Subject: Dry cleaning robot for solar rows, 300 a year

Our regional power utility runs solar fields where dust is heavy and water has to be trucked in. We are preparing a tender for 300 machines a year: a battery-driven, radio-controlled brush robot that lies across one row of modules, travels along it and cleans the glass dry.

The modules are 1,760 to 1,770 mm long across the row, in frames 30 to 40 mm deep. Rows tilt up to 30 degrees and are level along their length. Neighbouring frames can step by 15 mm. The glass must be wiped right to both ends, but wheels may run only on the outer 35 mm, over the frame. Beyond each edge there is 800 mm of free space, and the frames' undersides are free for 50 mm inward. Row ends are often fenced off, so the crew must be able to set the robot on and lift it off anywhere. A gust that lifts one end with 200 N must not take it off the row. It must stop by itself at a row's end and when radio contact is lost.

Two people carry it, so please stay below 45 kg; any one grip must take 300 N. For our vans it must fit within 3,000 x 500 x 400 mm. We need at least 15 m of row a minute and 2 hours on a charge. Our supply is planned around 24 V equipment that draws 130 W on average.

It works in full sun at up to 45 °C, in dust and in occasional rain. Our own technicians will replace brushes, wheels and bearings with hand tools, and tender rules require that wearing bearings, chains and belts be standard sizes that several makers supply.

Price counts for half of the award. We expect to pay no more than 6,500 euros a machine, without the charger.

# The design

**What the row asks of the machine**

At the 45 kg limit the robot weighs 441 N. On a 30 degree row, 441 x sin 30 = 221 N pulls it down the slope. The head is the heavier end; I assume that it carries two thirds, so its two wheels carry 147 N each on average. The centre of mass lies about 10 mm toward the brush, so the wheel on that side carries 294 x 90 / 160 = 165 N. The worst load comes when one end sticks and the other keeps driving (decision 3).

**1. Span the row and stay off the glass**

A small rover would have to drive on the glass, which is forbidden. I use a bridge: a wheel bogie at each edge, with one roller brush between them. The wheels are 1,745 mm apart across the row. Their inner faces are at most about 28 mm inside the module's edge.

The battery and controls sit in a head beyond one edge, not above the glass, where they would load the span. The head reaches at most 656 mm past the edge, over its screw heads.

**2. A closed beam below two rails**

Two slotted 20 x 30 mm 6063 rails, 262 mm apart, carry the head and tail. Alone they would twist easily, so a closed 70 x 85 x 2 mm tube runs midway below them. It is in two lengths, spliced under a cross bracket that ties it to the rails.

The tube also takes the sideways moment if one end sticks. The other's rated 6.3 N m on a 60 mm wheel radius pulls with 105 N, and 105 N x 1.745 m = 183 N m. That gives about 17 MPa at the cable hole, its weakest section. Three M6 screws in each side wall hold each end: 183 N m / 70 mm / 3 = 0.87 kN per screw.

**3. Two drives, kept level by a gyro**

A cross shaft would keep both ends in step, but it adds another long member beside roller, beam and rails. I put a motor on each bogie and let the controller trim one against the other.

- A 3,000 rpm motor with a 45:1 worm box gives 67 rpm. On 120 mm wheels that is 25 m/min.
- A bogie's two wheels meet a 15 mm step one after the other. Lifting the one on the brush's side takes 165 N x 40 mm = 6.6 N m. The motor gives 6.3 N m rated and 12 N m peak, so it must briefly exceed its rating.
- I estimate that 100 mm wheels would climb only about 14 mm by grip on dusty frames, 1 mm too little. The 120 mm wheels fill the bogie: they pass the inner plate's tongue, which carries the brush, with 3 mm to spare.
- Each wheel has its own 06B chain. At peak it pulls at most 12 N m / 19.9 mm = 603 N, far below such a chain's breaking load of at least 8.9 kN. Raising the motor in its slots tightens both chains.

The price is a short guide base: 200 mm against a 1,745 mm track. A held end would load one guide roller with 183 N m / 0.2 m = 920 N at the drive's rated torque, and nearly twice that at its peak. The controller stops both ends at 1 degree of skew. By then the diagonal rollers have closed in by 3.8 mm, and the longest module leaves 5 mm. That margin of 1.2 mm is thin and has to be tested on a row.

**4. Guides that let go anywhere on the row**

Fixed hooks under the frames would have to be threaded on from a row's end. Each guide therefore swings half a turn: down to work, up for lifting off or standing on a floor. Index plungers lock both positions.

The guide rollers stand 1,775 mm apart, which leaves 5 to 15 mm of play. Each stainless hook reaches 21 to 36 mm under the frame, 22 mm below the deepest one, so a 15 mm step passes.

**5. One roller, with wipers at its ends**

Two half-length rollers would leave an unswept strip at their middle bearing. A single 1,650 mm roller on a 30 x 2 mm square tube sags about 0.8 mm under 24 N of its own weight. The bristles are set 3 mm into the glass, so they still touch everywhere.

Three slide-on sleeves make up the roller. Its slides can go 9 mm below the working setting as the bristles wear. An 80 mm strip brush at each end overlaps the roller and wipes across the wheel track to the edge.

The brush motor stands above the roller, so that the bristles reach close to the bogie; a 1:1 belt joins them. The roller lies 56 mm off the middle. Centred, this motor would hit the beam.

**6. Energy and wiring**

130 W for 2 hours is 260 Wh. A 25.6 V, 12 Ah lithium iron phosphate pack holds 307 Wh. It lifts out through a sealed hatch.

The controller board is in the nose. A bus cable runs over the head bogie to its driver and on inside the beam to the tail's. The brush motor's lead has a loose bow so that the brush can be lowered. Releasing the power button drops the main relay and the drivers' enable lines. Four ultrasonic sensors look down for the row's end.

**7. Processes that suit 300 a year and 6,500 euros**

Moulded covers would have to pay off large tools over few machines. The price aim decides for folded sheet, sawn profiles and two bogies built from the same pieces.

- **Covers, head tub, sheet brackets:** laser-cut and folded 5052, 1.5 to 3 mm. Holes stay clear of bends or are drilled afterward.
- **Rails, beams, brush core:** 6063 profile, sawn and drilled in jigs.
- **Bogie plates and slides:** 6061, laser-cut; the seats for housings and bearings are bored afterward.
- **Decks and posts:** sawn 6061 bar, tapped.
- **Axles, housings, hubs:** turned. Both bearings of an axle share one bore, so nothing has to line up with the inner plate.
- **Tyres:** rubber, moulded onto their hubs.
- **Bought:** motors, drivers, battery, sensors, bearings, chains, belt, guide rollers, brushes, latches and hinges.

White powder on the upper covers keeps sun heat down.

**Order of assembly**

1. Weld and coat the head tub; fit handles and rails.
2. Build both bogies, with motor and axles fitted to each outer plate first.
3. Bolt the head bogie under the rails; add beams, splice and cross bracket; slide in the tail bogie.
4. Lift the roller, with slides and motor, in from below and clamp it with four screws.
5. Connect the tail's cables and fit its cover; then add electronics, the other cables and battery, and the head's covers last.

**Service**

- Once the brush motor's lead is unplugged, four clamp screws free the roller. With the idle hub's pin out, worn sleeves slide off.
- A wheel comes off toward the span after the brush, wheel guard and circlip; the chain case stays shut.

**Check against the brief**

| Target | Verdict |
|---|---|
| Modules 1,760 to 1,770 mm | Met: 5 to 15 mm of play |
| Glass wiped to both ends | Met in reach: the strips end 3 mm beyond the guide rollers' line; the outer bands are wiped by fixed strips, so their result is to be tested |
| Wheels within 35 mm | Met: 28 mm. With the shortest module against one guide, only 13 mm of a far tyre bears |
| Free space, 800 and 50 mm | Met: 656 and 36 mm |
| 30 degree tilt | Not shown yet. The upper rollers take 221 N; a held end's 920 N, or 1,745 N at the drive's peak, is worse, and pivots and plungers must be worked out for it |
| 15 mm steps | Not proven. By my estimate for 100 mm wheels, grip alone takes the 120 mm wheels up at most 14 x 1.2 = 16.8 mm on dusty frames; beyond that the tyre's lugs must catch. Lifting a wheel takes up to 6.6 N m, above the rated 6.3 but within the peak of 12. The belt guard is tightest when a worn brush is fully down: it then clears the higher module's edge by only about 4 mm, as the wheel on the brush's side meets the step |
| On and off anywhere | Missed on tilted rows. Both guides swing clear, which is enough on a level row, but at 30 degrees only grip holds the 221 N while they are up. Each bogie needs a sprung stop that drops past the frame's edge and gives way on a floor |
| 200 N gust | Hook 200 N x 70 mm / 79.5 mm³ = 176 MPa at its screws with the load at its tip, below the 205 MPa yield of 304; whole guide to be load-tested |
| Stops at row's end and on radio loss | Sensors and relay provided. The sensors sit 74 mm ahead of the axles, 0.18 s at 25 m/min; response and stopping distance are to be worked out, then tested |
| 45 kg | 41.6 kg by sum: 41.1 kg of pieces and about 0.5 kg of cables. That leaves 3.4 kg for the stops. To be weighed |
| 300 N on a grip | About 550 N per handle screw; walls to be load-tested |
| 3,000 x 500 x 400 mm | Met: 2,672 x 427 x 353 mm, guides up, over handles, lamp and screw heads |
| 15 m/min | Met: 25 m/min at rated speed |
| 24 V, 130 W, 2 hours | 24 V met; 307 / 130 = 2.4 hours from a new pack if the draw holds, and 2 hours until it fades to 260 / 307 = 85%. Brush drag is to be measured |
| Sun, dust, rain | Seals and drains provided; to be tested. How hot battery and electronics get in the closed head at 45 °C has to be worked out |
| Hand tools, standard wearing parts | Standard sizes met: 6002 and 2201 bearings, 06B chain, HTD 5M belt. Brushes and wheels come off with hand tools; bearings sit tight on their shafts and need a puller, to be tried |
| 6,500 euros | Not costed. Folded sheet, stock profiles, shared bogies and bought drives serve it, but every piece must be priced before the tender |

The weakest points are the short guide base, which relies on the gyro, and step climbing. Off the row the robot stands on a wheelbase of only 160 mm, so the crew should steady it. On level ground it also stands by itself: a rough sum of its parts puts the centre of mass about 180 mm up and 10 mm toward the brush, so it tips only beyond arctan (70 / 180) = 21 degrees.

The model that follows doesn't have the stops yet. Next:

1. Work out the stops: their drop, springs and mounting. The upper one has to take all 221 N, and only 12 mm lie between the guide rollers' line and the lowered guide's plate. They hold up release, since the robot could slide off a tilted row onto someone.
2. Try the wheels on a dusty 15 mm step. This holds up release too.

design.py (build123d, millimetres) builds the pieces and their assembly, and ends with product, the parts list, where each made piece names the folder of its shop programs. Its other words: bodies: what moves as one, the first standing still; joins: how the copies of a body hold; joints: a tree, each at 0 in the pose drawn; after: joints that move first; holds_by: the pair that keeps a setting, or hand, or load; stops: copies that meet at the end of a range; loops: pins that close a linkage; couples: gears, screws, belts and cables; rolls: how it runs on the floor; cables: drawn only; order: each copy with the way it comes from, and how far; show: about six seconds of the product at work; along: threaded on before the wire is fixed; in_place: wound, tied or threaded where it sits; yearly: how many are made in a year; spec: the ratings, loads, sizes and flows of such a product; turn: leaves its place by turning; aside: pushed off its place meanwhile; drives: what moves each axis. Part 1 of 4:

FILE: design.py
"""Row-spanning solar panel cleaning robot: head, open span and tail, with two wheel bogies and a roller brush.

x is the way it travels, y runs from the nose to the tail, z stands on the glass.
Within a bogie, u runs away from the span, from the inner plate's face.
"""
import math

from build123d import *


UP, DOWN, LEFT, RIGHT, FORE, AFT = (0, 0, 1), (0, 0, -1), (-1, 0, 0), (1, 0, 0), (0, -1, 0), (0, 1, 0)
SIDES = (-1, 1)

# Stock and standard sizes
SKIN, WALL, BRACKET, PLATE = 1.5, 2, 3, 6  # covers, tub, folded brackets, machined plates
THIN_R, THICK_R = 2, 4  # inside bend radii
PITCH = {3: 0.5, 4: 0.7, 5: 0.8, 6: 1, 8: 1.25}
CLEAR = {3: 3.4, 4: 4.5, 5: 5.5, 6: 6.6, 8: 9}
SINK = 2.24  # an ISO 10642 head, in diameters
CLINCH = {4: (5.4, 7.9, 2), 5: (6.4, 8.7, 2)}  # hole, body, height
FLOAT_HOLE = 5.5  # for M4 screws into the welded tub
WASHER_T, THIN_WASHER_T = 1.6, 1
WASHER = {5: (5.3, 10, THIN_WASHER_T), 6: (6.4, 12, WASHER_T), 8: (8.4, 16, WASHER_T)}
STANDOFF_D, STANDOFF_L = 4.2, 10
WHEEL_KEY, SPROCKET_KEY, PULLEY_KEY = (4, 14), (5, 20), (5, 16)  # DIN 6885 A: width and length
KEY_SEAT, KEY_RISE = {4: 2.5, 5: 3}, {4: 1.8, 5: 2.3}  # depth in the shaft and in the hub
SHAFT, SLIP, TIGHT = 15, 0.03, 0.01
LEAD_IN = 0.5
EDGE_BREAK = 0.3  # cut edges that a hand meets are brushed to this, on pieces too large to tumble
GROMMET_HOLE, GROMMET_BORE, GROMMET_D, GROMMET_LIP = 30, 24, 35, 2.2  # the plug of a finished lead passes through
GLAND_SIZES, GLAND_THREAD, GLAND_NUT = {12: (14, 4.6, 19, 15, 5), 20: (24, 6, 22, 24, 8)}, 6, 2.8  # flats, hexagon, height, the nut's flats, cable
CABLE_D, BAND_T, BAND_W, BAND_SCREW = 8, 1.2, 10, 12  # the main cables and their P-clips
SQUEEZED = 2 / 3  # every foam seal is soft closed-cell EPDM, ASTM D1056 2A0, pressed to this much of its thickness by about 0.02 MPa

# Head
HALF, TOP, BEVEL = 177, 315, 24
SEAM_Y, HEAD_L = 142, 740
COVER_EDGE, NOSE_EDGE = 272, 258  # lower edges of the white flanges
FLOOR_Z, SKIRT_TOP, SKIRT_STEP, SKIRT_END = 198, 288, 186, 735
TUB = HALF - SKIN
INSIDE = TUB - WALL
CEILING = TOP - SKIN
NOSE_IN, NOSE_FLOOR = TUB - BRACKET, FLOOR_Z + BRACKET  # the nose carries the handles, so it is of thicker sheet
BULKHEAD_Y = SEAM_Y - 6
SHELF_HALF, SHELF_W, BEARER_Y, BEARER_FOOT = 150, 27, 178, 266  # the flanges that take the top screws
TAPE_W, TAPE_T, TAPE_FOOT, TAPE_IN = 15, 6, SKIRT_TOP - 1.5, TUB - 8  # seals between the covers and the walls' upper edges
BOX_Y0, BOX_Y1, BOX_Z = 503, 660, 82  # the deep part of the skirts, round the bogie
SLIT_Y, SLIT_W, SLIT_TOP = 582, 10, 140
TOP_SCREWS = [(s * 137, y) for y in (160, 721) for s in SIDES]
SIDE_SCREWS, SIDE_SCREW_Z = (160, 435, 710), 280
NOSE_SCREWS, NOSE_SCREW_Z = (22, 124), 267
END_SCREWS = [(-147, 303), (0, 303), (147, 303), (-166, 211), (166, 211)]
STUD_Y = 697
BAY_LANE, PORTAL = (108, 292), (280, 190)  # in the wall behind the battery: two glands, and the opening that the guide swings through
LANES, LANE_Z = (-55, 0, 55), FLOOR_Z + 17  # brush bus, battery and travel bus through the front bulkhead
GROMMET_Z = LANE_Z + (GROMMET_BORE - CABLE_D) / 2
VENT_X, VENT_YS, VENT_D, VENT_HEAD = 145, (20, 485), 12, (17, 7)  # a breather drain at each end of the closed box, so that one is low on either slope
HANDLE_PITCH, HANDLE_REACH, HANDLE_R, HANDLE_BAR, HANDLE_TAP = 100, 33, 20, (10, 18), 12
HANDLE_Y, HANDLE_Z = 68, 212

# Controls
PANEL_Y, PANEL_L, PANEL_W = 68, 156, 66
CONTROLS = [(-49, 16), (0, 19), (49, 22)]  # antenna, button, lamp: place and stem
STEM_PLAY, STEM_L, STEM_PITCH, STEM_NUT = 0.3, 30, 1, 3
PUCK_D, PUCK_H = 35, 14
BUTTON_D, BUTTON_H, BUTTON_CAP, BUTTON_STROKE = 22, 14, 16, 2
LAMP_D, LAMP_BASE, LAMP_H = 35, 13, 36

# Hatch
HATCH_Y0, HATCH_Y1, HATCH_W, HATCH_R, HATCH_LAP = 240, 505, 230, 12, 7
HATCH_Y, HATCH_L = (HATCH_Y0 + HATCH_Y1) / 2, HATCH_Y1 - HATCH_Y0
SEAL_T, SEAL_W = 3, 4
HATCH_Z = TOP + SQUEEZED * SEAL_T
HATCH_TOP = HATCH_Z + SKIN
HINGE_X, HINGE_W, HINGE_D, HINGE_LEAF, HINGE_T, HINGE_KNUCKLE = 52, 36, 12, 22, 3, 24
HINGE_Y, HINGE_Z = HATCH_Y1, HATCH_TOP + HINGE_D / 2 + 0.5
HINGE_STUD_X, HINGE_STUD_Y, HINGE_STUD_L = 11, 14, 6
HATCH_OPEN = 183.5  # laid back on the cover
RIB, RIB_X, RIB_L = 12, 104, 230  # angles that keep the hatch flat on its seal
LATCH_X, LATCH_Y, LATCH_FLANGE, LATCH_CUT, LATCH_DEEP, LATCH_STROKE = 81, 272, (21, 40), (17, 34), 14, 5

# Battery and electronics
BATTERY = (180, 190, 85)
BATTERY_Y, PAD_T, TRAY_H, TRAY_PLAY = 385, 3, 30, 1
TRAY_Z = FLOOR_Z + WALL
BATTERY_Z = TRAY_Z + WALL + PAD_T
SOCKET_Z, PLUG, POLE_X, PLUG_IN = 50, (22, 30, 12), 5.5, 10
STRAP_W, STRAP_T, STRAP_X = 25, 1.2, 108
BOARD, BOARD_T, BOARD_Y = (160, 90), 1.6, 56
BOARD_Z = FLOOR_Z + STANDOFF_L
BOARD_HOLES, BOARD_HOLE_D = [(x, s * 38) for x in (-74, 20, 74) for s in SIDES], 3.2
SOCKET_PEGS = [(x + s * 6.3, 38.4) for x in LANES[::2] for s in SIDES]  # Mini-Fit Jr. sockets
FUSE_PEGS = [(14.4, 20.75), (43, 18), (66, 18), (-46, 18)]  # ATO holders of the main, head, tail and brush fuses
HEADER_Y = -28  # the row of antenna, button and lamp plugs
DRIVER, DRIVER_EAR, DRIVER_EAR_T, DRIVER_RIB = (100, 36, 55), 56, 2, (3, 6)
BRUSH_DRIVER, SOCKET_DEEP, PLUG_ROOM = (-65, 208), 6, 45
SOCKET_WALL, SOCKET_KEY, BLANK_HEAD, BLANK_PLAY = 1.5, (1, 2), (15, 2), 0.2  # a socket round its cable, its keyway, and the plug that shuts a spare one
CABLE_CLIPS = [(0, 190, 1), (-BAY_LANE[0], 310, -1), (BAY_LANE[0], 310, 1)]  # x, y, and the side that the screw is on
TRAVEL_SOCKETS = {"bus in": ((12, 18, 35), AFT, CABLE_D), "bus out": ((50, -8, 41), RIGHT, CABLE_D), "motor": ((50, 12, 41), RIGHT, 5), "hall": ((38, 18, 41), AFT, 4),
                  "left sensor": ((-50, -10, 15), LEFT, 4), "right sensor": ((50, -10, 15), RIGHT, 4)}  # place on the driver, way out, cable
BRUSH_SOCKETS = {"bus in": ((LANES[0] - BRUSH_DRIVER[0], -18, 15), FORE, CABLE_D), "motor": ((-35, 18, 15), AFT, CABLE_D)}

# Brush; it lies behind the beam
BRUSH_L, BRUSH_D, BRUSH_X = 1650, 100, -56
BRUSH_Z = BRUSH_D / 2
SLEEVES, SLEEVE_D, SLEEVE_PLAY, SLEEVE_GAP, ROWS, TWIST, NOTCH = 3, 46, 0.4, 0.75, 8, 180, (7, 12)
CORE, CORE_WALL, CORE_R, CORE_L = 30, 2, 3, BRUSH_L + (SLEEVES + 1) * SLEEVE_GAP  # a square tube, with room for the sleeves to grow
HUB_PLUG, HUB_PIN, PIN_D, HUB_COLLAR_D, HUB_COLLAR, IDLE_STEP = 28, 8, 5, 40, 2, 1
HUB_SQUARE, HUB_R = CORE - 2 * CORE_WALL - 0.2, 2
JOURNAL, RACE_D, RACE_W = 12, 18.4, 14  # 2201-2RS, self-aligning, since each end is set by itself
BRUSH_RANGE, BRUSH_FLOAT = (-12, 3), 1
CLAMP_X, CLAMP_Z = 20, 96
SLIDE_T, SLIDE_SLOT, SLIDE_SEAT = 10, 7.2, 8.5
SLIDE_U = WALL + SLIDE_T  # its face toward the span
SLIDE_FOOT, SLIDE_TOE, SLIDE_ARM = 22, 14, (87, 30, 71)  # fully down, the foot still lies within the wheel's outline
MOTOR_PAD = 11
STRIP_L, STRIP_T, STRIP_BACK, STRIP_SCREW, STRIP_TAP = 80, 3, (32, 62), 6, 9  # edge brushes: from the roller's end, across the wheel track, to the module's edge

# Brush drive: the motor lies above the roller, so that the bristles reach the bogie
BELT_PITCH, BELT_W, BELT_TEETH, BELT_LAND, BELT_BACK, BELT_TOOTH = 5, 9, 60, 0.57, 1.17, (1.9, 2.8)  # HTD 5M
PULLEY_TEETH, PULLEY_GROOVE, PULLEY_FLANGE, FLANGE_T, PULLEY_FACE, PULLEY_HUB, PULLEY_HUB_L = 24, (2.2, 3.2), 42, 1.5, 11, 27, 6
PULLEY_R, PULLEY_L = PULLEY_TEETH * BELT_PITCH / math.tau, PULLEY_HUB_L + PULLEY_FACE + 2 * FLANGE_T
PULLEY_SEAT = PULLEY_L + 1
BELT_RUN, BELT_WAY, BELT_SLOT = (BELT_TEETH - PULLEY_TEETH) * BELT_PITCH / 2, 110, 4  # between the axes, degrees from x, and the slots that tighten it
PLANETARY_D, PLANETARY_L, PLANETARY_BOSS, PLANETARY_PCD, PLANETARY_SHAFT = 56, 142, 30, 46, 30
PLANETARY_BOLTS = [(sx * PLANETARY_PCD / 8 ** 0.5, sy * PLANETARY_PCD / 8 ** 0.5) for sx in SIDES for sy in SIDES]
MOTOR_PLATE_D, MOTOR_FEET, MOTOR_FOOT, MOTOR_SPACER_D, MOTOR_SPACER_L = 62, [(-22, s * 32) for s in SIDES], (24, 84), 16, 30 - SKIN
BELT_GUARD_HALF, BELT_GUARD_END, BELT_GUARD_H = 27.5, 24.5, 27  # outside: across, past a pulley's axis, and from the slide's face
BELT_GUARD_EAR, BELT_GUARD_BORE, BELT_GUARD_RELIEF, BELT_GUARD_R = 18, 32.5, 5, 2

# Gearmotors, bearings and wheels
GEARBOX, GEARBOX_T, GEARBOX_BOLT, WORM, WORM_D, WORM_L = 60, 56, 22, 30, 44, 70
MOTOR_D, TRAVEL_MOTOR_L, OUTPUT_L = 54, 80, 39
PILOT, BOSS_H, SPIGOT_L = 38, 3, 4
GEARBOX_BOLTS = [(sx * GEARBOX_BOLT, sy * GEARBOX_BOLT) for sx in SIDES for sy in SIDES]
BEARING_D, BEARING_W, RING_D = 32, 9, 20.4  # 6002-2RS, m5 on its shaft and H7 in its housing
AXLE_PLAY = 0.4  # end float
LIP_D, LIP_W = 26, 7  # DIN 3760 15 x 26 x 7
HOUSING_D, HOUSING_T, HOUSING_HUB, HOUSING_L, HOUSING_BOLT = 60, 5, 40, 47, 25
HOUSING_FLOOR, POCKET = HOUSING_L - LIP_W - 2, SPIGOT_L + 0.2  # an axle's bearings lie between this floor and that of the plate's pocket
HOUSING_BOLTS = [(HOUSING_BOLT * math.cos(math.radians(a)), HOUSING_BOLT * math.sin(math.radians(a))) for a in (90, 210, 330)]
WHEEL_D, WHEEL_W, WHEEL_X, WHEEL_U, RIM_D, DISH_D, WEB_T, WHEEL_BORE = 120, 26, 80, 15, 100, 88, 18, 12  # the tyres run on the modules' frames
AXLE_Z, AXLE_TIP = WHEEL_D / 2, 2.5
TREADS, TREAD_W, TREAD_DEEP = 24, 6, 3.5  # friction alone should climb a 16 mm step between frames; on a higher one the lugs hook over the edge
COLLAR_D, CLIP_D, CLIP_T, CLIP_SLOT = 20, 11.5, 1, 1.1  # DIN 471 12 x 1

# Bogie
GAP = 70  # between its two plates
OUTER_U = PLATE + GAP
BACK_U = OUTER_U + PLATE
MID_U = PLATE + GAP / 2
PLATE_HALF, PLATE_TOP, SHOULDER_Z, SHOULDER_R, NECK_HALF = 144, 241, 150, 20, 108
ARCH_X, ARCH_Z, TONGUE = 45, WHEEL_D + 4, (21, 84)  # the inner plate ends above the wheels, which come off behind their guard
GUARD_FOOT, GUARD_SLOT, GUARD_SCREW = 20, (6, 67), (118, 134)
RAMP_X, RAMP_Z = 112, GUARD_FOOT + 7  # the lower corners rise, so that a 20 mm step meets the tyre first
OUTER_HALF, OUTER_FOOT, OUTER_CHAMFER, OUTER_TOP = 127, 16, 11, 186
POST, POST_TAP = 16, 14
POSTS = [(s * 100, SHOULDER_Z - WALL - POST / 2) for s in SIDES]
FENDER_X, FENDER_FOOT, FENDER_PLAY, FENDER_SCREW = 55, 75, 0.3, 8
DECK_T, DECK_SCREWS, DECK_RAIL_US, DECK_END_US, DECK_HOLE, DECK_HOLE_D = 12, (-85, 0, 85), (16, 66), (30, 52), (54, 42), 22
MOUNT_HALF, MOUNT_FOOT, MOUNT_TOP, MOUNT_NECK, MOUNT_R = 135, 158, 283, 118, 12
MOUNT_BOLTS = [(s * x, 172) for s in SIDES for x in (68, 100)]
EAR_X, EAR_Z, EAR_L, SENSOR_X, SENSOR_U, SENSOR_D = 171, 200, 50, 154, -32, 18  # the sensors' 8 degree cones pass clear of guard, brush and skirt
SENSOR_DOWN, SENSOR_UP, SENSOR_NUT, SENSOR_LEAD = 9, 22, 4, 15
DRIVER_X, DRIVER_Z, DRIVER_EAR_Z = -42, 238, 13
GLANDS, GLAND_D, BAY_GLAND_D = [(50, 250), (58, 272)], 12, 20
GLAND_SLIT = 6  # a motor's leads go in sideways, with their glands and plugs on

# Travel drive: each wheel has its own chain, half round both sprockets, and raising the motor in its slots tightens the two alike
CHAIN_PITCH, LINKS, TEETH = 9.525, 40, 13  # ISO 606 06B-1
ROLLER_D, LINK_H, LINK_IN, LINK_OUT, CHAIN_W = 6.35, 8.2, 5.72, 8.5, 11
CHAIN_R, CHAIN_RUN = CHAIN_PITCH / 2 / math.sin(math.pi / TEETH), (LINKS - TEETH) / 2 * CHAIN_PITCH
MOTOR_Z, MOTOR_SLOT = AXLE_Z + math.sqrt(CHAIN_RUN ** 2 - WHEEL_X ** 2), (-2, 4)  # the slots take up 2.4% of wear
SPROCKETS, PHASES = [(-WHEEL_X, AXLE_Z), (WHEEL_X, AXLE_Z), (0, MOTOR_Z)], (270, 270, 90)  # and the way that each one's key faces
TOOTH_T, TIP_D, SPROCKET_HUB, SPROCKET_L = 5.3, 43.4, 28, 25
AXLE_END = OUTER_U + OUTPUT_L
SPROCKET_U, TOOTH_OFF = AXLE_END - SPROCKET_L / 2, (SPROCKET_L - TOOTH_T) / 2

# Chain case: four posts carry its cover, and so set how far its wall presses into the gasket
GASKET_T, GASKET_W = 6, 8
CASE_HALF, CASE_FOOT, CASE_TOP, CASE_LAND, CASE_POST_L, CASE_POST_TAP = 111, 20, 198, 1.5, 38, 12
CASE_Z, CASE_U = (CASE_FOOT + CASE_TOP) / 2, BACK_U + CASE_POST_L + WALL
CASE_POSTS = [(s * x, z) for s in SIDES for x, z in ((30, 36), (80, 165))]

# Guides. Each swings half a turn: up, as drawn, to stand on a floor or be lifted off anywhere on a row, and down round the modules' edge to work.
# The sizes are those of a guide at work; its hook clears a 20 mm step between frames 40 deep
GUIDE_X, GUIDE_D, GUIDE_H, GUIDE_BORE, GUIDE_SLEEVE_L, GUIDE_FLANGE = 100, 70, 47, 16, 50, (22, 2)
EDGE_U = WHEEL_U + WHEEL_W / 2 + 2  # where the rollers bear
GUIDE_U = EDGE_U + GUIDE_D / 2
PIVOT, LOCK_OFF, GUIDE_SWING = (140, 60), (34, 24), 180
LOCK, STOW = ((PIVOT[0] + s * LOCK_OFF[0], PIVOT[1] + s * LOCK_OFF[1]) for s in (1, -1))  # the cheek's holes for working and for raised
CARRIER_HALF, CARRIER_Z, CARRIER_R, CARRIER_U0, CARRIER_U1 = OUTER_HALF + 1 + PLATE, OUTER_FOOT - PLATE, 8, EDGE_U + 12, 90
CHEEK_FOOT, CHEEK = 25, [(116, 25), (194, 80), (178, 103)]
RIB_T, RIB_FOOT, RIB_TOP, RIB_SCREW_ZS, RIB_TAP = 10, 28, 180, (38, 75, 165), 12  # the guide brackets
RIB_STOP = (2 * PIVOT[0] - CARRIER_U1, 2 * PIVOT[1] - CARRIER_Z - PLATE + 1)  # the raised carrier stops here
RIB_EDGE, RIB_WINDOW = [(150, 44), (RIB_STOP[0], 72), RIB_STOP, (96, RIB_TOP)], [(102, 48), (160, 108), (102, 154)]
PIVOT_D, PIVOT_L, PIVOT_HEAD, PIN_PLAY = 10, 8, (16, 3), 0.1
LOCK_PLAY = 0.5  # round the plungers' pins, so that both drop in with the carrier on either stop
PLUNGER_D, PLUNGER_PITCH, PLUNGER_PIN, PLUNGER_STROKE, PLUNGER_HEX, PLUNGER_KNOB = 16, 1.5, 10, 8, (19, 7), (25, 18)
HOOK_W, HOOK_TIP, HOOK_Z, HOOK_BOLT = 64, -6, -62, (16, 64)

# Span
TAIL_Y = 2384
RACE_U = SLIDE_U - SLIDE_SEAT + RACE_W  # the brush bearings' faces toward the span
CORE_Y = TAIL_Y - RACE_U - BRUSH_FLOAT - IDLE_STEP - HUB_COLLAR - CORE_L
PULLEY_Y = CORE_Y - HUB_COLLAR - PULLEY_L
HEAD_Y = CORE_Y - HUB_COLLAR - PULLEY_SEAT - RACE_U
BRUSH_FACE = HEAD_Y + SLIDE_U + SKIN + MOTOR_SPACER_L + PLATE  # of its motor
RAIL_CLIP_Y = HEAD_Y + 46
RAIL_X, RAIL_W, RAIL_H, RAIL_Z, RAIL_BORE = 131, 20, 30, 253, 5
RAIL_SLOT, RAIL_LIP, RAIL_ROOM = 6.2, 2, (16, 5.4)
RAIL_IN, RAIL_OUT, RAIL_FOOT, RAIL_TOP = RAIL_X - RAIL_W / 2, RAIL_X + RAIL_W / 2, RAIL_Z - RAIL_H / 2, RAIL_Z + RAIL_H / 2
RAIL_PLAY = 1
RAIL_Y0, RAIL_Y1 = BOX_Y0 + WALL, TAIL_Y + 158
RAIL_SEAT, RAIL_ACCESS = RAIL_TOP - RAIL_LIP - RAIL_ROOM[1], 13  # its screws pass the lips and bear on the slot's floor
RAIL_SPARE_YS, RAIL_TAP = (870, 1290, 1980), 18
DECK_Z = RAIL_FOOT - DECK_T / 2
SPACER_D = 20
BEAM_W, BEAM_H, BEAM_WALL, BEAM_R, BEAM_TOP = 70, 85, 2, 3, 211
BEAM_Z, BEAM_GAP = BEAM_TOP - BEAM_H / 2, 1
BEAM_CABLE, BEAM_SCREW_ZS = (41, 5.5), (-18, 0, 18)  # in its side walls, where the screws take the moment of one drive leading the other
BEAM_PLUG_L, BEAM_PLUG_PLAY, BEAM_PLUG_WINDOW, WINDOW_R, BEAM_PLUG_TAP = 20, 0.4, (30, 40), 8, 12
PLUG_BOLTS = [(sx * 24, sz * 30) for sx in SIDES for sz in SIDES]
CROSS_Y, CROSS_FLANGE, CROSS_TAB, CROSS_BOLT = 1371, 22, 32, 19
SADDLE_W, SADDLE_TOP, SADDLE_L, SADDLE_BOLT = 72, 258, 40, (26, 246)
SPLICE, SPLICE_X, SPLICE_YS = (60, 70), 22, (-14, 26)

# Tail
TAIL_HALF, TAIL_TOP, TAIL_BEVEL = RAIL_OUT + BRACKET + SKIN, 303, 22
TAIL_U0, TAIL_U1, TAIL_EDGE, TAIL_LIP, TAIL_SLANT_U, TAIL_BACK = -93, 162, 240, 270, 20, 215
TAIL_SCREW_US = (42, 140)
SIDE_U0, SIDE_U1, SIDE_FOOT = 20, 158, 205
TAIL_HANDLE_U, TAIL_HANDLE_Z = 98, 216


def at(x, y, z, way=UP, spin=0):
    """A place whose z axis points that way."""
    return Plane((x, y, z), x_dir=AFT if way[0] else RIGHT, z_dir=way).location * Rot(0, 0, spin)


def both(half):
    """A symmetric outline from its right-hand half, listed from the bottom up."""
    return [*half, *[(-x, z) for x, z in half[::-1]]]


def outline(points, radii=()):
    """A polygon with some corners rounded: radii lists (corner, radius)."""
    with BuildSketch(mode=Mode.PRIVATE) as shape:
        Polygon(*points, align=None)
        for corner, radius in radii:
            fillet(shape.vertices().sort_by_distance((*corner, 0))[0], radius)
    return shape.sketch


def folded(points, t, r):
    """The section of a folded sheet: one face runs through the points, and the metal lies to their left."""
    face = [Vector(*p) for p in points]
    ways = [(b - a).normalized() for a, b in zip(face, face[1:])]
    lefts = [Vector(-w.Y, w.X) for w in (ways[0], *ways, ways[-1])]
    back = [p + (a + b) * (t / (1 + a.dot(b))) for p, a, b in zip(face, lefts, lefts[1:])]
    radii = []
    for p, q, a, b in zip(face[1:], back[1:], ways, ways[1:]):
        outer, inner = (p, q) if a.cross(b).Z > 0 else (q, p)
        radii += [((outer.X, outer.Y), r + t), ((inner.X, inner.Y), r)]
    return outline([(p.X, p.Y) for p in face + back[::-1]], radii)


def hood(half, top, bevel, edge):
    return both([(half, edge), (half, top - bevel), (half - bevel, top)])


def under_hood(depth, half, foot):
    """An outline that follows the head's covers, so deep under their outer face."""
    corner, top = HALF + TOP - BEVEL - depth * math.sqrt(2), TOP - depth
    return both([(half, foot), (half, corner - half), (corner - top, top)])


def turned(profile):
    """The half section of a round piece about z, from (diameter, z) points."""
    return Plane.XZ * outline([(d / 2, z) for d, z in profile])


def holes(places, d, depth=None):
    with Locations(*places):
        Hole(d / 2, depth)


def tapped(places, d, depth):
    """Blind threads, drilled three pitches deeper."""
    holes(places, d, depth)
    holes(places, d - PITCH[d], depth + 3 * PITCH[d])


def sunk(places, d):
    with Locations(*places):
        CounterSinkHole(CLEAR[d] / 2, SINK * d / 2, PLATE, 90)


def pilots(places, d, depth):
    """H7 seats, with a lead-in."""
    holes(places, d, depth)
    with Locations(*places):
        Cone(d / 2, d / 2 + LEAD_IN, LEAD_IN, align=HANGING, mode=Mode.SUBTRACT)


def break_edges(sheet, t):
    """Both rims of every cut face so far; round holes, the lines where a bend begins and the short edges across the sheet stay."""
    def rim(edge):
        sides = [face.normal_at(edge @ 0.5) for face in sheet.faces() if edge in face.edges()]
        return abs(sides[0].dot(sides[-1])) < 0.01 and abs(edge.length - t) > 0.01 and not edge.is_closed

    chamfer(sheet.edges().filter_by(rim), EDGE_BREAK)


def seated(key, d, z):
    """The place of a key in a shaft along z."""
    return at(d / 2 - KEY_SEAT[key[0]], 0, z, RIGHT, 90)


def keyseat(key, d, z):
    with BuildSketch(Plane(seated(key, d, z)), mode=Mode.PRIVATE) as seat:
        SlotOverall(key[1], key[0])
    extrude(seat.sketch, amount=key[0], mode=Mode.SUBTRACT)


def keyway(key, d, length):
    Box(d / 2 + KEY_RISE[key[0]], key[0], 2 * length, align=(Align.MIN, Align.CENTER, Align.CENTER), mode=Mode.SUBTRACT)


def keyed_socket(place, d):
    with Locations(place):
        Cylinder(d / 2 + SOCKET_WALL, SOCKET_DEEP, align=HANGING, mode=Mode.SUBTRACT)
        Box(d / 2 + SOCKET_WALL + SOCKET_KEY[0], SOCKET_KEY[1], SOCKET_DEEP, align=(Align.MIN, Align.CENTER, Align.MAX), mode=Mode.SUBTRACT)


ON_FLOOR, HANGING = (Align.CENTER, Align.CENTER, Align.MIN), (Align.CENTER, Align.CENTER, Align.MAX)


def block(x0, x1, y0, y1, z0, z1, mode=Mode.ADD):
    with Locations(((x0 + x1) / 2, (y0 + y1) / 2, (z0 + z1) / 2)):
        Box(abs(x1 - x0), abs(y1 - y0), abs(z1 - z0), mode=mode)


# ---------------------------------------------------------------- covers

def make_top_cover(brushed=True):
    with BuildPart() as cover:
        extrude(Plane.XZ.offset(-SEAM_Y - 0.4) * folded(hood(HALF, TOP, BEVEL, COVER_EDGE), SKIN, THIN_R), amount=HEAD_L - SEAM_Y - 0.4, dir=AFT)
        with BuildSketch(Plane.XY.offset(TOP)), Locations((0, HATCH_Y)):
            RectangleRounded(HATCH_W - 2 * HATCH_LAP, HATCH_L - 2 * HATCH_LAP, HATCH_R - HATCH_LAP)
        extrude(amount=-SKIN, mode=Mode.SUBTRACT)
        if brushed:
            break_edges(cover, SKIN)
        holes([at(x, y, TOP) for x, y in TOP_SCREWS], FLOAT_HOLE)
        holes([at(HALF, y, SIDE_SCREW_Z, RIGHT) for y in SIDE_SCREWS], FLOAT_HOLE)
        holes([at(x, HINGE_Y + HINGE_STUD_Y, TOP) for x in HINGE_STUDS], CLEAR[3])
    return cover.part


def make_nose_cover(brushed=True):
    with BuildPart() as cover:
        extrude(Plane.XZ * folded(hood(HALF, TOP, BEVEL, NOSE_EDGE), SKIN, THIN_R), amount=SEAM_Y - 0.4, dir=AFT)
        if brushed:
            break_edges(cover, SKIN)
        holes([at(HALF, y, NOSE_SCREW_Z, RIGHT) for y in NOSE_SCREWS], CLEAR[4])
        for x, stem in CONTROLS:
            holes([at(x, PANEL_Y, TOP)], stem + STEM_PLAY)
    return cover.part


def make_control_plate():
    with BuildPart() as plate:
        with BuildSketch():
            SlotOverall(PANEL_L, PANEL_W)
        extrude(amount=SKIN)
        for x, stem in CONTROLS:
            holes([at(x, 0, SKIN)], stem + STEM_PLAY)
    return plate.part


def make_end_plate(brushed=True):
    with BuildPart() as plate:
        extrude(Plane.XZ * outline(hood(TUB - 0.2, CEILING - 0.2, BEVEL - 0.5, FLOOR_Z)), amount=SKIN, dir=AFT)
        if brushed:
            break_edges(plate, SKIN)
        holes([at(x, 0, z, FORE) for x, z in END_SCREWS], CLEAR[4])
    return plate.part


HINGE_STUDS = [s * HINGE_X + k * HINGE_STUD_X for s in SIDES for k in SIDES]


def make_hatch(brushed=True):
    with BuildPart() as hatch:
        with BuildSketch():
            RectangleRounded(HATCH_W, HATCH_L, HATCH_R)
        extrude(amount=SKIN)
        if brushed:
            break_edges(hatch, SKIN)
        with BuildSketch(), Locations(*[(s * LATCH_X, LATCH_Y - HATCH_Y) for s in SIDES]):
            Rectangle(*LATCH_CUT)  # left square, for the latches' barbs
        extrude(amount=SKIN, mode=Mode.SUBTRACT)
        holes([at(x, HINGE_Y - HINGE_STUD_Y - HATCH_Y, SKIN) for x in HINGE_STUDS], CLEAR[3])
    return hatch.part


def make_hatch_seal():
    with BuildPart() as seal:
        with BuildSketch():
            for inset, mode in ((HATCH_LAP - 1 - SEAL_W, Mode.ADD), (HATCH_LAP - 1, Mode.SUBTRACT)):
                RectangleRounded(HATCH_W - 2 * inset, HATCH_L - 2 * inset, HATCH_R - inset, mode=mode)
        extrude(amount=SEAL_T)
    return seal.part


def make_hatch_rib():
    with BuildPart() as rib:
        extrude(Plane.XZ * outline([(0, 0), (-RIB, 0), (-RIB, -SKIN), (-SKIN, -SKIN), (-SKIN, -RIB), (0, -RIB)]), amount=RIB_L / 2, both=True)
    return rib.part


def make_tail_cover(brushed=True):
    bend = TAIL_U1 - THIN_R - SKIN
    flat = TAIL_HALF - TAIL_BEVEL - 3
    with BuildPart() as cover:
        extrude(Plane.XZ.offset(-TAIL_U0) * folded(hood(TAIL_HALF, TAIL_TOP, TAIL_BEVEL, TAIL_EDGE), SKIN, THIN_R), amount=bend - TAIL_U0, dir=AFT)
        extrude(Plane.YZ * outline([(TAIL_U0, TAIL_EDGE), (TAIL_SLANT_U, TAIL_EDGE), (TAIL_U0, TAIL_LIP)]), amount=TAIL_HALF, both=True, mode=Mode.SUBTRACT)
        extrude(Plane.XZ.offset(-TAIL_U1) * outline(both([(TAIL_HALF, TAIL_BACK), (TAIL_HALF, TAIL_TOP - TAIL_BEVEL - 6), (flat, TAIL_TOP - 6)])), amount=SKIN, dir=FORE)  # back wall
        if brushed:
            break_edges(cover, SKIN)
        extrude(Plane.YZ * folded([(TAIL_U1, TAIL_TOP - 10), (TAIL_U1, TAIL_TOP), (bend - 10, TAIL_TOP)], SKIN, THIN_R), amount=flat, both=True)  # its bend
        holes([at(TAIL_HALF, u, RAIL_Z, RIGHT) for u in TAIL_SCREW_US], CLEAR[4])
    return cover.part


def make_tail_side_plate():
    with BuildPart() as plate:
        with BuildSketch(Plane.YZ), Locations(((SIDE_U0 + SIDE_U1) / 2, (SIDE_FOOT + RAIL_TOP) / 2)):
            RectangleRounded(SIDE_U1 - SIDE_U0, RAIL_TOP - SIDE_FOOT, 3)
        extrude(amount=BRACKET)
        holes([at(0, u, DECK_Z, RIGHT) for u in DECK_END_US], CLEAR[6])
        holes([at(0, u, RAIL_Z, RIGHT) for u in TAIL_SCREW_US], CLEAR[4])
        holes([at(0, TAIL_HANDLE_U + s * HANDLE_PITCH / 2, TAIL_HANDLE_Z, RIGHT) for s in SIDES], CLEAR[5])
    return plate.part


# ---------------------------------------------------------------- the head's tub, TIG seam welded

def make_skirt(brushed=True):
    edge = [(BULKHEAD_Y, FLOOR_Z), (BOX_Y0, FLOOR_Z), (BOX_Y0, BOX_Z), (BOX_Y1, BOX_Z), (BOX_Y1, SKIRT_STEP), (SKIRT_END, SKIRT_STEP), (SKIRT_END, SKIRT_TOP), (BULKHEAD_Y, SKIRT_TOP)]
    with BuildPart() as skirt:
        extrude(Plane.YZ * outline(edge, [(edge[3], 3)]), amount=WALL)
        with BuildSketch(Plane.YZ), Locations((SLIT_Y, BOX_Z)):
            SlotOverall(2 * (SLIT_TOP - BOX_Z), SLIT_W, rotation=90)
        extrude(amount=WALL, mode=Mode.SUBTRACT)
        if brushed:
            break_edges(skirt, WALL)
        holes([at(0, y, SIDE_SCREW_Z, RIGHT) for y in SIDE_SCREWS], CLINCH[4][0])
        holes([at(0, STUD_Y, RAIL_Z, RIGHT)], CLEAR[6])
    return skirt.part


SHELF_EDGE = both([(INSIDE, 0), (INSIDE, SKIRT_TOP - 2), (SHELF_HALF, CEILING - 7), (SHELF_HALF, TOP)])
SEALING_DEPTH = SKIN + SQUEEZED * TAPE_T  # the cross walls' upper edges press into the tape
PAN_NUTS = ([(BRUSH_DRIVER[0] + s * DRIVER_EAR, BRUSH_DRIVER[1] + DRIVER_EAR_Z) for s in SIDES] + [(s * STRAP_X, BATTERY_Y) for s in SIDES]
            + [(x + s * BAND_SCREW, y) for x, y, s in CABLE_CLIPS])


def make_pan():  # the floor of the battery's bay and the bulkhead before it
    with BuildPart() as pan:
        extrude(Plane.YZ * folded([(BULKHEAD_Y, TOP), (BULKHEAD_Y, FLOOR_Z), (BOX_Y0, FLOOR_Z)], WALL, THIN_R), amount=INSIDE, both=True)
        extrude(Plane.XZ * outline(under_hood(SEALING_DEPTH, INSIDE, 0)), amount=HEAD_L, dir=AFT, mode=Mode.INTERSECT)
        holes([at(x, BULKHEAD_Y, GROMMET_Z, FORE) for x in LANES], GROMMET_HOLE)
        holes([at(VENT_X, VENT_YS[1], TRAY_Z)], VENT_D + STEM_PLAY, WALL)
        holes([at(x, y, TRAY_Z) for x, y in PAN_NUTS], CLINCH[4][0], WALL)
    return pan.part


def shelf(y, foot, screws):
    """A cross plate with its back at y, whose top flange carries the cover."""
    extrude(Plane.YZ * folded([(y, foot), (y, CEILING), (y - SHELF_W, CEILING)], WALL, THIN_R), amount=INSIDE, both=True)
    extrude(Plane.XZ * outline(SHELF_EDGE), amount=HEAD_L, dir=AFT, mode=Mode.INTERSECT)
    holes([at(*screw, CEILING) for screw in screws], CLINCH[4][0], WALL)


def make_cover_bearer():
    with BuildPart() as bearer:
        shelf(BEARER_Y, BEARER_FOOT, TOP_SCREWS[:2])
    return bearer.part


def make_rear_bulkhead(brushed=True):  # its notches are open below, so that the tub lifts off the rails and leaves the bogie free
    with BuildPart() as wall:
        shelf(SKIRT_END, SKIRT_STEP, TOP_SCREWS[2:])
        with BuildSketch(Plane.XZ.offset(-SKIRT_END)):
            with Locations(*[(s * RAIL_X, RAIL_TOP + RAIL_PLAY) for s in SIDES]):
                Rectangle(RAIL_W + 2 * RAIL_PLAY, RAIL_TOP, align=(Align.CENTER, Align.MAX))
            with Locations((0, BEAM_Z)):
                RectangleRounded(BEAM_W + 2, BEAM_H + 6, BEAM_R)
        extrude(amount=WALL, mode=Mode.SUBTRACT)
        if brushed:
            break_edges(wall, WALL)
    return wall.part


def make_bay_wall(brushed=True):
    with BuildPart() as wall:
        extrude(Plane.XZ * outline(under_hood(SEALING_DEPTH, INSIDE, BOX_Z)), amount=WALL, dir=AFT)
        with BuildSketch(Plane.XZ):
            RectangleRounded(PORTAL[0], 2 * PORTAL[1], 10)
        extrude(amount=-WALL, mode=Mode.SUBTRACT)
        if brushed:
            break_edges(wall, WALL)
        holes([at(s * RAIL_X, 0, RAIL_Z, FORE) for s in SIDES], CLEAR[6])
        holes([at(s * BAY_LANE[0], 0, BAY_LANE[1], FORE) for s in SIDES], BAY_GLAND_D + STEM_PLAY)
    return wall.part


def make_nose_tub(brushed=True):
    with BuildPart() as tub:
        extrude(Plane.XZ.offset(-SKIN) * folded([(-TUB, SKIRT_TOP), (-TUB, FLOOR_Z), (TUB, FLOOR_Z), (TUB, SKIRT_TOP)], BRACKET, THICK_R), amount=BULKHEAD_Y - SKIN, dir=AFT)
        if brushed:
            break_edges(tub, BRACKET)
        holes([at(TUB, y, NOSE_SCREW_Z, RIGHT) for y in NOSE_SCREWS], CLINCH[4][0])
        holes([at(TUB, HANDLE_Y + s * HANDLE_PITCH / 2, HANDLE_Z, RIGHT) for s in SIDES], CLEAR[5])
        holes([at(x, BOARD_Y + y, FLOOR_Z) for x, y in BOARD_HOLES], STANDOFF_D)
        holes([at(VENT_X, VENT_YS[0], FLOOR_Z)], VENT_D + STEM_PLAY)
    return tub.part


def make_nose_frame():  # a closed wall behind the end plate
    edge = under_hood(SEALING_DEPTH, NOSE_IN, NOSE_FLOOR)
    with BuildPart() as frame:
        extrude(Plane.XZ * outline(edge, [(edge[0], THICK_R), (edge[-1], THICK_R)]), amount=WALL, dir=AFT)
        holes([at(x, 0, z, FORE) for x, z in END_SCREWS], CLINCH[4][0])
    return frame.part


def make_battery_tray():
    x, y = (size / 2 + TRAY_PLAY + WALL for size in BATTERY[:2])
    with BuildPart() as tray:
        extrude(Plane.XZ * folded([(-x, TRAY_H), (-x, 0), (x, 0), (x, TRAY_H)], WALL, THIN_R), amount=y - THIN_R - WALL, both=True)
        extrude(Plane.YZ * folded([(-y, TRAY_H), (-y, 0), (y, 0), (y, TRAY_H)], WALL, THIN_R), amount=x - THIN_R - WALL - 10, both=True)
    return tray.part


def make_battery_pad():
    with BuildPart() as pad:
        with BuildSketch():
            RectangleRounded(BATTERY[0] - 6, BATTERY[1] - 6, 5)
        extrude(amount=PAD_T)
    return pad.part


# ---------------------------------------------------------------- span

def rail_section():
    """An extruded 20 x 30 rail with a slot above and below and a screw port."""
    neck, room, lip = RAIL_SLOT / 2, RAIL_ROOM[0] / 2, RAIL_H / 2 - RAIL_LIP
    top = [(RAIL_W / 2, RAIL_H / 2), (neck, RAIL_H / 2), (neck, lip), (room, lip), (room, lip - RAIL_ROOM[1])]
    top = both(top)
    return top + [(-x, -z) for x, z in top]


RAIL_SIDE_YS = sorted((STUD_Y, CROSS_Y + CROSS_BOLT, *RAIL_SPARE_YS))
RAIL_TAP_YS = [RAIL_CLIP_Y + BAND_SCREW] + [TAIL_Y + u for u in TAIL_SCREW_US]  # for the brush cable's clip and the tail cover
RAIL_BOLT_YS = [y + way * u for y, way in ((HEAD_Y, -1), (TAIL_Y, 1)) for u in DECK_RAIL_US]


def make_rail():
    with BuildPart() as rail:
        extrude(Plane.XZ * outline(rail_section()), amount=RAIL_Y1 - RAIL_Y0, dir=AFT)
        holes([at(0, 0, 0, FORE)], RAIL_BORE)
        holes([at(0, 0, 0, FORE)], 6, RAIL_TAP)
        holes([at(0, y - RAIL_Y0, 0) for y in RAIL_BOLT_YS], CLEAR[6])
        holes([at(0, y - RAIL_Y0, RAIL_H / 2) for y in RAIL_BOLT_YS], RAIL_ACCESS, RAIL_LIP)
        holes([at(0, y - RAIL_Y0, 0, RIGHT) for y in RAIL_SIDE_YS], CLEAR[6])
        holes([at(0, y - RAIL_Y0, 0, RIGHT) for y in RAIL_TAP_YS], 4)
    return rail.part


def make_rail_spacer():
    with BuildPart() as spacer:
        Cylinder(SPACER_D / 2, INSIDE - RAIL_OUT, align=ON_FLOOR)
        Hole(CLEAR[6] / 2)
    return spacer.part


HEAD_BEAM = (CROSS_Y - HEAD_Y - BRACKET - BEAM_GAP / 2, -SPLICE_YS[0] - BEAM_GAP / 2)  # length, and the splice screws from its end
TAIL_BEAM = (TAIL_Y - BRACKET - CROSS_Y - BEAM_GAP / 2, SPLICE_YS[1] - BEAM_GAP / 2)


def make_beam(length, splice):
    """It starts at its bogie and runs toward the span."""
    with BuildPart() as beam:
        with BuildSketch(Plane.XZ):
            RectangleRounded(BEAM_W, BEAM_H, BEAM_R)
            RectangleRounded(BEAM_W - 2 * BEAM_WALL, BEAM_H - 2 * BEAM_WALL, BEAM_R - BEAM_WALL, mode=Mode.SUBTRACT)
        extrude(amount=length)
        break_edges(beam, BEAM_WALL)
        holes([at(s * SPLICE_X, splice - length, 0) for s in SIDES], CLEAR[5])
        holes([at(0, -BEAM_PLUG_L / 2, z, RIGHT) for z in BEAM_SCREW_ZS], CLEAR[6])
        holes([at(BEAM_W / 2, -BEAM_CABLE[0], BEAM_CABLE[1], RIGHT)], GROMMET_HOLE, BEAM_WALL)
    return beam.part


def make_head_beam():
    return make_beam(*HEAD_BEAM)


def make_tail_beam():
    return make_beam(*TAIL_BEAM)


BEAM_PLUG = (BEAM_W - 2 * BEAM_WALL - BEAM_PLUG_PLAY, BEAM_H - 2 * BEAM_WALL - BEAM_PLUG_PLAY)


def make_beam_plug():
    with BuildPart() as plug:
        with BuildSketch():
            RectangleRounded(*BEAM_PLUG, BEAM_R)
        extrude(amount=BEAM_PLUG_L)
        chamfer(plug.edges().group_by(Axis.Z)[-1], 2 * LEAD_IN)
        with BuildSketch():
            RectangleRounded(*BEAM_PLUG_WINDOW, WINDOW_R)
        extrude(amount=BEAM_PLUG_L, mode=Mode.SUBTRACT)
        holes([at(x, y, 0) for x, y in PLUG_BOLTS], 6)
        tapped([at(s * BEAM_PLUG[0] / 2, y, BEAM_PLUG_L / 2, (s, 0, 0)) for s in SIDES for y in BEAM_SCREW_ZS], 6, BEAM_PLUG_TAP)
    return plug.part


SPLICE_HOLES = [(sx * SPLICE_X, sy * (SPLICE_YS[1] - SPLICE_YS[0]) / 2) for sx in SIDES for sy in SIDES]


def make_splice_plate():
    with BuildPart() as plate:
        Box(*SPLICE, PLATE, align=ON_FLOOR)
        holes([at(x, y, PLATE) for x, y in SPLICE_HOLES], 5)
    return plate.part


def make_cross_bracket():
    zone = THICK_R + BRACKET
    with BuildPart() as bracket:
        extrude(Plane.XY.offset(RAIL_FOOT) * folded([(-RAIL_IN, CROSS_TAB), (-RAIL_IN, 0), (RAIL_IN, 0), (RAIL_IN, CROSS_TAB)], BRACKET, THICK_R), amount=RAIL_H - zone)
        extrude(Plane.YZ * folded([(CROSS_FLANGE, RAIL_TOP), (0, RAIL_TOP), (0, RAIL_FOOT)], BRACKET, THICK_R), amount=RAIL_IN - zone, both=True)
        block(-SADDLE_W / 2, SADDLE_W / 2, 0, BRACKET, BEAM_TOP + 1, RAIL_FOOT)
        for s in SIDES:
            block(s * RAIL_IN, s * (RAIL_IN - BRACKET), zone + BRACKET, CROSS_TAB, RAIL_Z, RAIL_TOP)
        holes([at(0, CROSS_BOLT, RAIL_Z, RIGHT)], CLEAR[6])
        holes([at(s * SADDLE_BOLT[0], 0, SADDLE_BOLT[1], FORE) for s in SIDES], CLEAR[5])
    return bracket.part


def make_saddle():
    with BuildPart() as saddle:
        extrude(Plane.YZ * folded([(BRACKET, SADDLE_TOP), (BRACKET, BEAM_TOP), (SADDLE_L, BEAM_TOP)], BRACKET, THICK_R), amount=SADDLE_W / 2 - 1, both=True)
        holes([at(s * SADDLE_BOLT[0], BRACKET, SADDLE_BOLT[1], FORE) for s in SIDES], CLINCH[5][0])
        holes([at(s * SPLICE_X, SPLICE_YS[1], BEAM_TOP) for s in SIDES], CLEAR[5])
    return saddle.part


# ---------------------------------------------------------------- bogie, the same at head and tail

WHEEL_CENTRES = SPROCKETS[:2]
FRAME_SCREWS = POSTS + [(x, DECK_Z) for x in DECK_SCREWS]
HOUSING_HOLES = [(x + dx, z + dz) for x, z in WHEEL_CENTRES for dx, dz in HOUSING_BOLTS]
CLAMP_HOLES = [(s * CLAMP_X, CLAMP_Z) for s in SIDES]
GUARD_HOLES = [(s * GUARD_SCREW[0], GUARD_SCREW[1]) for s in SIDES]
RIB_HOLES = [(s * (OUTER_HALF - RIB_T / 2), z) for s in SIDES for z in RIB_SCREW_ZS]
BEAM_BOLTS = [(x, BEAM_Z + z) for x, z in PLUG_BOLTS]
MOTOR_BOLTS = [(x, MOTOR_Z + z) for x, z in GEARBOX_BOLTS]


def make_inner_plate():
    edge = both([TONGUE, (ARCH_X, ARCH_Z), (PLATE_HALF, ARCH_Z), (PLATE_HALF, SHOULDER_Z), (NECK_HALF, SHOULDER_Z), (NECK_HALF, PLATE_TOP)])
    with BuildPart() as plate:
        extrude(Plane.XZ * outline(edge, [(edge[k], r) for k, r in ((2, 3), (-3, 3), (3, SHOULDER_R), (-4, SHOULDER_R))]), amount=PLATE, dir=AFT)
        holes([at(x, 0, z, FORE) for x, z in GUARD_HOLES], 4)
        holes([at(x, 0, z, FORE) for x, z in CLAMP_HOLES + MOUNT_BOLTS], 6)
        holes([at(x, 0, z, FORE) for x, z in BEAM_BOLTS], CLEAR[6])
        sunk([at(x, 0, z, FORE) for x, z in FRAME_SCREWS], 6)
    return plate.part


def make_wheel_guard():
    """The wheel housing's face toward the span; the edge brush passes through its slot."""
    notch = BEAM_W / 2 + 1
    edge = both([GUARD_SLOT, (GUARD_SLOT[0], GUARD_FOOT), (RAMP_X, GUARD_FOOT), (PLATE_HALF, RAMP_Z), (PLATE_HALF, SHOULDER_Z), (notch, SHOULDER_Z), (notch, BEAM_TOP - BEAM_H - 1)])
    with BuildPart() as guard:
        extrude(Plane.XZ * outline(edge, [(edge[k], r) for k, r in ((0, 3), (-1, 3), (3, 3), (-4, 3), (4, SHOULDER_R), (-5, SHOULDER_R))]), amount=WALL, dir=FORE)
        holes([at(x, 0, z, FORE) for x, z in GUARD_HOLES], CLEAR[4])
        holes([at(x, 0, z, FORE) for x, z in CLAMP_HOLES], CLEAR[6])
    return guard.part


def make_outer_plate():  # it carries the whole drive, so nothing has to line up with the inner plate
    edge = both([(OUTER_HALF - OUTER_CHAMFER, OUTER_FOOT), (OUTER_HALF, OUTER_FOOT + OUTER_CHAMFER), (OUTER_HALF, OUTER_TOP), (NECK_HALF, PLATE_TOP)])
    travel, middle = MOTOR_SLOT[1] - MOTOR_SLOT[0], sum(MOTOR_SLOT) / 2
    with BuildPart() as plate:
        extrude(Plane.XZ * outline(edge), amount=PLATE, dir=AFT)
        with BuildSketch(Plane.XZ), Locations((0, MOTOR_Z + middle)):
            SlotCenterToCenter(travel, PILOT + 0.4, rotation=90)
            with Locations(*GEARBOX_BOLTS):
                SlotCenterToCenter(travel, CLEAR[5], rotation=90)
        extrude(amount=-PLATE, mode=Mode.SUBTRACT)
        holes([at(x, 0, z, FORE) for x, z in WHEEL_CENTRES], LIP_D)
        pilots([at(x, 0, z, FORE) for x, z in WHEEL_CENTRES], PILOT, POCKET)
        holes([at(x, 0, z, FORE) for x, z in HOUSING_HOLES], 4)
        holes([at(x, 0, z, FORE) for x, z in RIB_HOLES], CLEAR[5])
        sunk([at(x, 0, z, FORE) for x, z in CASE_POSTS], 6)
        sunk([at(x, PLATE, z, AFT) for x, z in FRAME_SCREWS], 6)
    return plate.part


DRIVER_SCREWS = [(DRIVER_X + s * DRIVER_EAR, DRIVER_Z + DRIVER_EAR_Z) for s in SIDES]

def make_mount_plate(brushed=True):
    bend = EAR_Z - THICK_R - BRACKET
    edge = both([(BEAM_W / 2, BEAM_TOP - BEAM_H), (BEAM_W / 2, MOUNT_FOOT), (MOUNT_HALF, MOUNT_FOOT), (MOUNT_HALF, MOUNT_FOOT + 14), (EAR_X, bend - 14), (EAR_X, bend),
                 (MOUNT_HALF, bend), (MOUNT_HALF, bend - 3), (MOUNT_HALF - 4, bend - 3), (MOUNT_HALF - 4, EAR_Z + 6), (MOUNT_NECK, EAR_Z + 20), (MOUNT_NECK, MOUNT_TOP)])
    with BuildPart() as plate:
        extrude(Plane.XZ * outline(edge, [(edge[k], r) for k, r in ((2, MOUNT_R), (-3, MOUNT_R), (11, 5), (12, 5))]), amount=BRACKET, dir=FORE)
        for x in (-EAR_X, MOUNT_HALF):  # ears for the edge sensors
            extrude(Plane.YZ.offset(x) * folded([(0, bend - 2), (0, EAR_Z), (-EAR_L, EAR_Z)], BRACKET, THICK_R), amount=EAR_X - MOUNT_HALF)
        fillet(plate.edges().filter_by(Axis.Z).group_by(Axis.Y)[0], 6)
        if brushed:
            break_edges(plate, BRACKET)
        with BuildSketch(Plane.XZ):
            SlotCenterPoint(GLANDS[1], GLANDS[0], GLAND_SLIT)
        extrude(amount=BRACKET, mode=Mode.SUBTRACT)
        holes([at(s * SENSOR_X, SENSOR_U, EAR_Z) for s in SIDES], SENSOR_D + STEM_PLAY)
        holes([at(x, 0, z, FORE) for x, z in MOUNT_BOLTS + BEAM_BOLTS], CLEAR[6])
        holes([at(x, 0, z, FORE) for x, z in GLANDS], GLAND_D + STEM_PLAY)
        holes([at(x, 0, z, FORE) for x, z in DRIVER_SCREWS], CLINCH[4][0])
    return plate.part


def make_deck():
    with BuildPart() as deck:
        Box(2 * RAIL_OUT, GAP, DECK_T)
        holes([at(s * RAIL_X, u - MID_U, 0) for s in SIDES for u in DECK_RAIL_US], 6)
        holes([at(DECK_HOLE[0], DECK_HOLE[1] - MID_U, 0)], DECK_HOLE_D)
        tapped([at(x, s * GAP / 2, 0, (0, s, 0)) for s in SIDES for x in DECK_SCREWS], 6, POST_TAP)
        tapped([at(s * RAIL_OUT, u - MID_U, 0, (s, 0, 0)) for s in SIDES for u in DECK_END_US], 6, POST_TAP)
    return deck.part


def make_post():
    with BuildPart() as post:
        Box(POST, GAP, POST)
        tapped([at(0, s * GAP / 2, 0, (0, s, 0)) for s in SIDES], 6, POST_TAP)
        holes([at(0, s * FENDER_SCREW, 0) for s in SIDES], 4)
    return post.part


def make_fender():
    with BuildPart() as fender:
        extrude(Plane.XZ * folded([(PLATE_HALF, FENDER_FOOT), (PLATE_HALF, SHOULDER_Z), (FENDER_X, SHOULDER_Z)], WALL, SHOULDER_R - WALL), amount=GAP / 2 - FENDER_PLAY, both=True)
        holes([at(POSTS[1][0], s * FENDER_SCREW, SHOULDER_Z) for s in SIDES], CLEAR[4])
    return fender.part


def make_bearing_housing():  # both bearings of an axle lie in its one bore
    spigot, seat, lip, c = PILOT - SLIP, BEARING_D + TIGHT, LIP_D - TIGHT, 2 * LEAD_IN
    with BuildPart() as housing:
        revolve(turned([(seat + c, -SPIGOT_L), (spigot - c, -SPIGOT_L), (spigot, LEAD_IN - SPIGOT_L), (spigot, 0), (HOUSING_D, 0), (HOUSING_D, HOUSING_T), (HOUSING_HUB, HOUSING_T),
                        (HOUSING_HUB, HOUSING_L - LEAD_IN), (HOUSING_HUB - c, HOUSING_L), (lip + c, HOUSING_L), (lip, HOUSING_L - LEAD_IN), (lip, HOUSING_FLOOR), (seat, HOUSING_FLOOR),
                        (seat, LEAD_IN - SPIGOT_L)]))
        holes([at(x, y, HOUSING_T) for x, y in HOUSING_BOLTS], CLEAR[4])
    return housing.part


BEARING_US = (OUTER_U - HOUSING_FLOOR + AXLE_PLAY, OUTER_U + POCKET - BEARING_W)
SHOULDER_U = WHEEL_U + WEB_T / 2
CLIP_U = WHEEL_U - WEB_T / 2 - 0.05 - CLIP_SLOT
AXLE_STEPS = [(WHEEL_BORE - SLIP, AXLE_TIP, SHOULDER_U), (SHAFT + TIGHT, SHOULDER_U, BEARING_US[0] + BEARING_W), (COLLAR_D, BEARING_US[0] + BEARING_W, BEARING_US[1]),
              (SHAFT + TIGHT, BEARING_US[1], BEARING_US[1] + BEARING_W), (SHAFT - SLIP, BEARING_US[1] + BEARING_W, AXLE_END)]  # diameter, from, to


def make_axle():
    with BuildPart() as axle:
        revolve(turned([(0, AXLE_END), (0, AXLE_TIP), *[(d, u) for d, *ends in AXLE_STEPS for u in ends]]))
        rims = axle.edges().filter_by(GeomType.CIRCLE).group_by(Axis.Z)
        chamfer([*rims[0], rims[1].sort_by(SortBy.RADIUS)[-1], *rims[-1]], LEAD_IN)
        revolve(turned([(CLIP_D, CLIP_U), (COLLAR_D, CLIP_U), (COLLAR_D, CLIP_U + CLIP_SLOT), (CLIP_D, CLIP_U + CLIP_SLOT)]), mode=Mode.SUBTRACT)
        keyseat(WHEEL_KEY, WHEEL_BORE, WHEEL_U)
        keyseat(SPROCKET_KEY, SHAFT, SPROCKET_U)
    return axle.part


def make_wheel_hub():
    rim, web = WHEEL_W / 2, WEB_T / 2
    half = [(WHEEL_BORE, web - LEAD_IN), (WHEEL_BORE + 2 * LEAD_IN, web), (DISH_D, web), (DISH_D, rim), (RIM_D, rim)]
    with BuildPart() as hub:
        revolve(turned([(d, -z) for d, z in half] + half[::-1]))
        keyway(WHEEL_KEY, WHEEL_BORE, WHEEL_W)
    return hub.part


def make_tyre():
    with BuildPart() as tyre:
        with BuildSketch():
            Circle(WHEEL_D / 2)
            Circle(RIM_D / 2, mode=Mode.SUBTRACT)
            with PolarLocations(WHEEL_D / 2, TREADS, 180 / TREADS):
                SlotOverall(2 * TREAD_DEEP, TREAD_W, mode=Mode.SUBTRACT)
        extrude(amount=WHEEL_W / 2, both=True)
    return tyre.part


def make_case_post():
    with BuildPart() as post:
        Box(POST, CASE_POST_L, POST)
        tapped([at(0, s * CASE_POST_L / 2, 0, (0, s, 0)) for s in SIDES], 6, CASE_POST_TAP)
    return post.part


CASE_WALL_W = CASE_POST_L - SQUEEZED * GASKET_T


def round_case(off):
    """An outline so far outside the case's wall."""
    with BuildSketch(mode=Mode.PRIVATE) as shape, Locations((0, CASE_Z)):
        RectangleRounded(2 * (CASE_HALF + off), CASE_TOP - CASE_FOOT + 2 * off, THICK_R + WALL + off)
    return Plane.XZ * shape.sketch


def make_chain_cover():
    with BuildPart() as cover:
        extrude(round_case(CASE_LAND), amount=WALL)
        holes([at(x, 0, z, AFT) for x, z in CASE_POSTS], CLEAR[6])
    return cover.part


def make_case_wall():  # two are TIG welded to the chain cover and to each other
    z = CASE_TOP - CASE_Z
    with BuildPart() as wall:
        extrude(Plane.XZ * folded([(0, -z), (CASE_HALF, -z), (CASE_HALF, z), (0, z)], WALL, THICK_R), amount=CASE_WALL_W, dir=FORE)
    return wall.part


def make_chain_gasket():
    with BuildPart() as gasket:
        extrude(round_case((GASKET_W - WALL) / 2), amount=-GASKET_T)
        extrude(round_case(-(GASKET_W + WALL) / 2), amount=-GASKET_T, mode=Mode.SUBTRACT)
    return gasket.part


def make_guide_bracket():  # it ribs the outer plate, and carries the guide's pivot and plunger
    with BuildPart() as bracket:
        extrude(Plane.YZ * outline([(BACK_U, RIB_FOOT), *RIB_EDGE, (BACK_U, RIB_TOP)]), amount=RIB_T)
        extrude(Plane.YZ * outline(RIB_WINDOW, [(corner, 6) for corner in RIB_WINDOW]), amount=RIB_T, mode=Mode.SUBTRACT)
        holes([at(0, *PIVOT, RIGHT)], 8)
        holes([at(0, *LOCK, RIGHT)], PLUNGER_D)
        tapped([at(RIB_T / 2, BACK_U, z, FORE) for z in RIB_SCREW_ZS], 5, RIB_TAP)
    return bracket.part
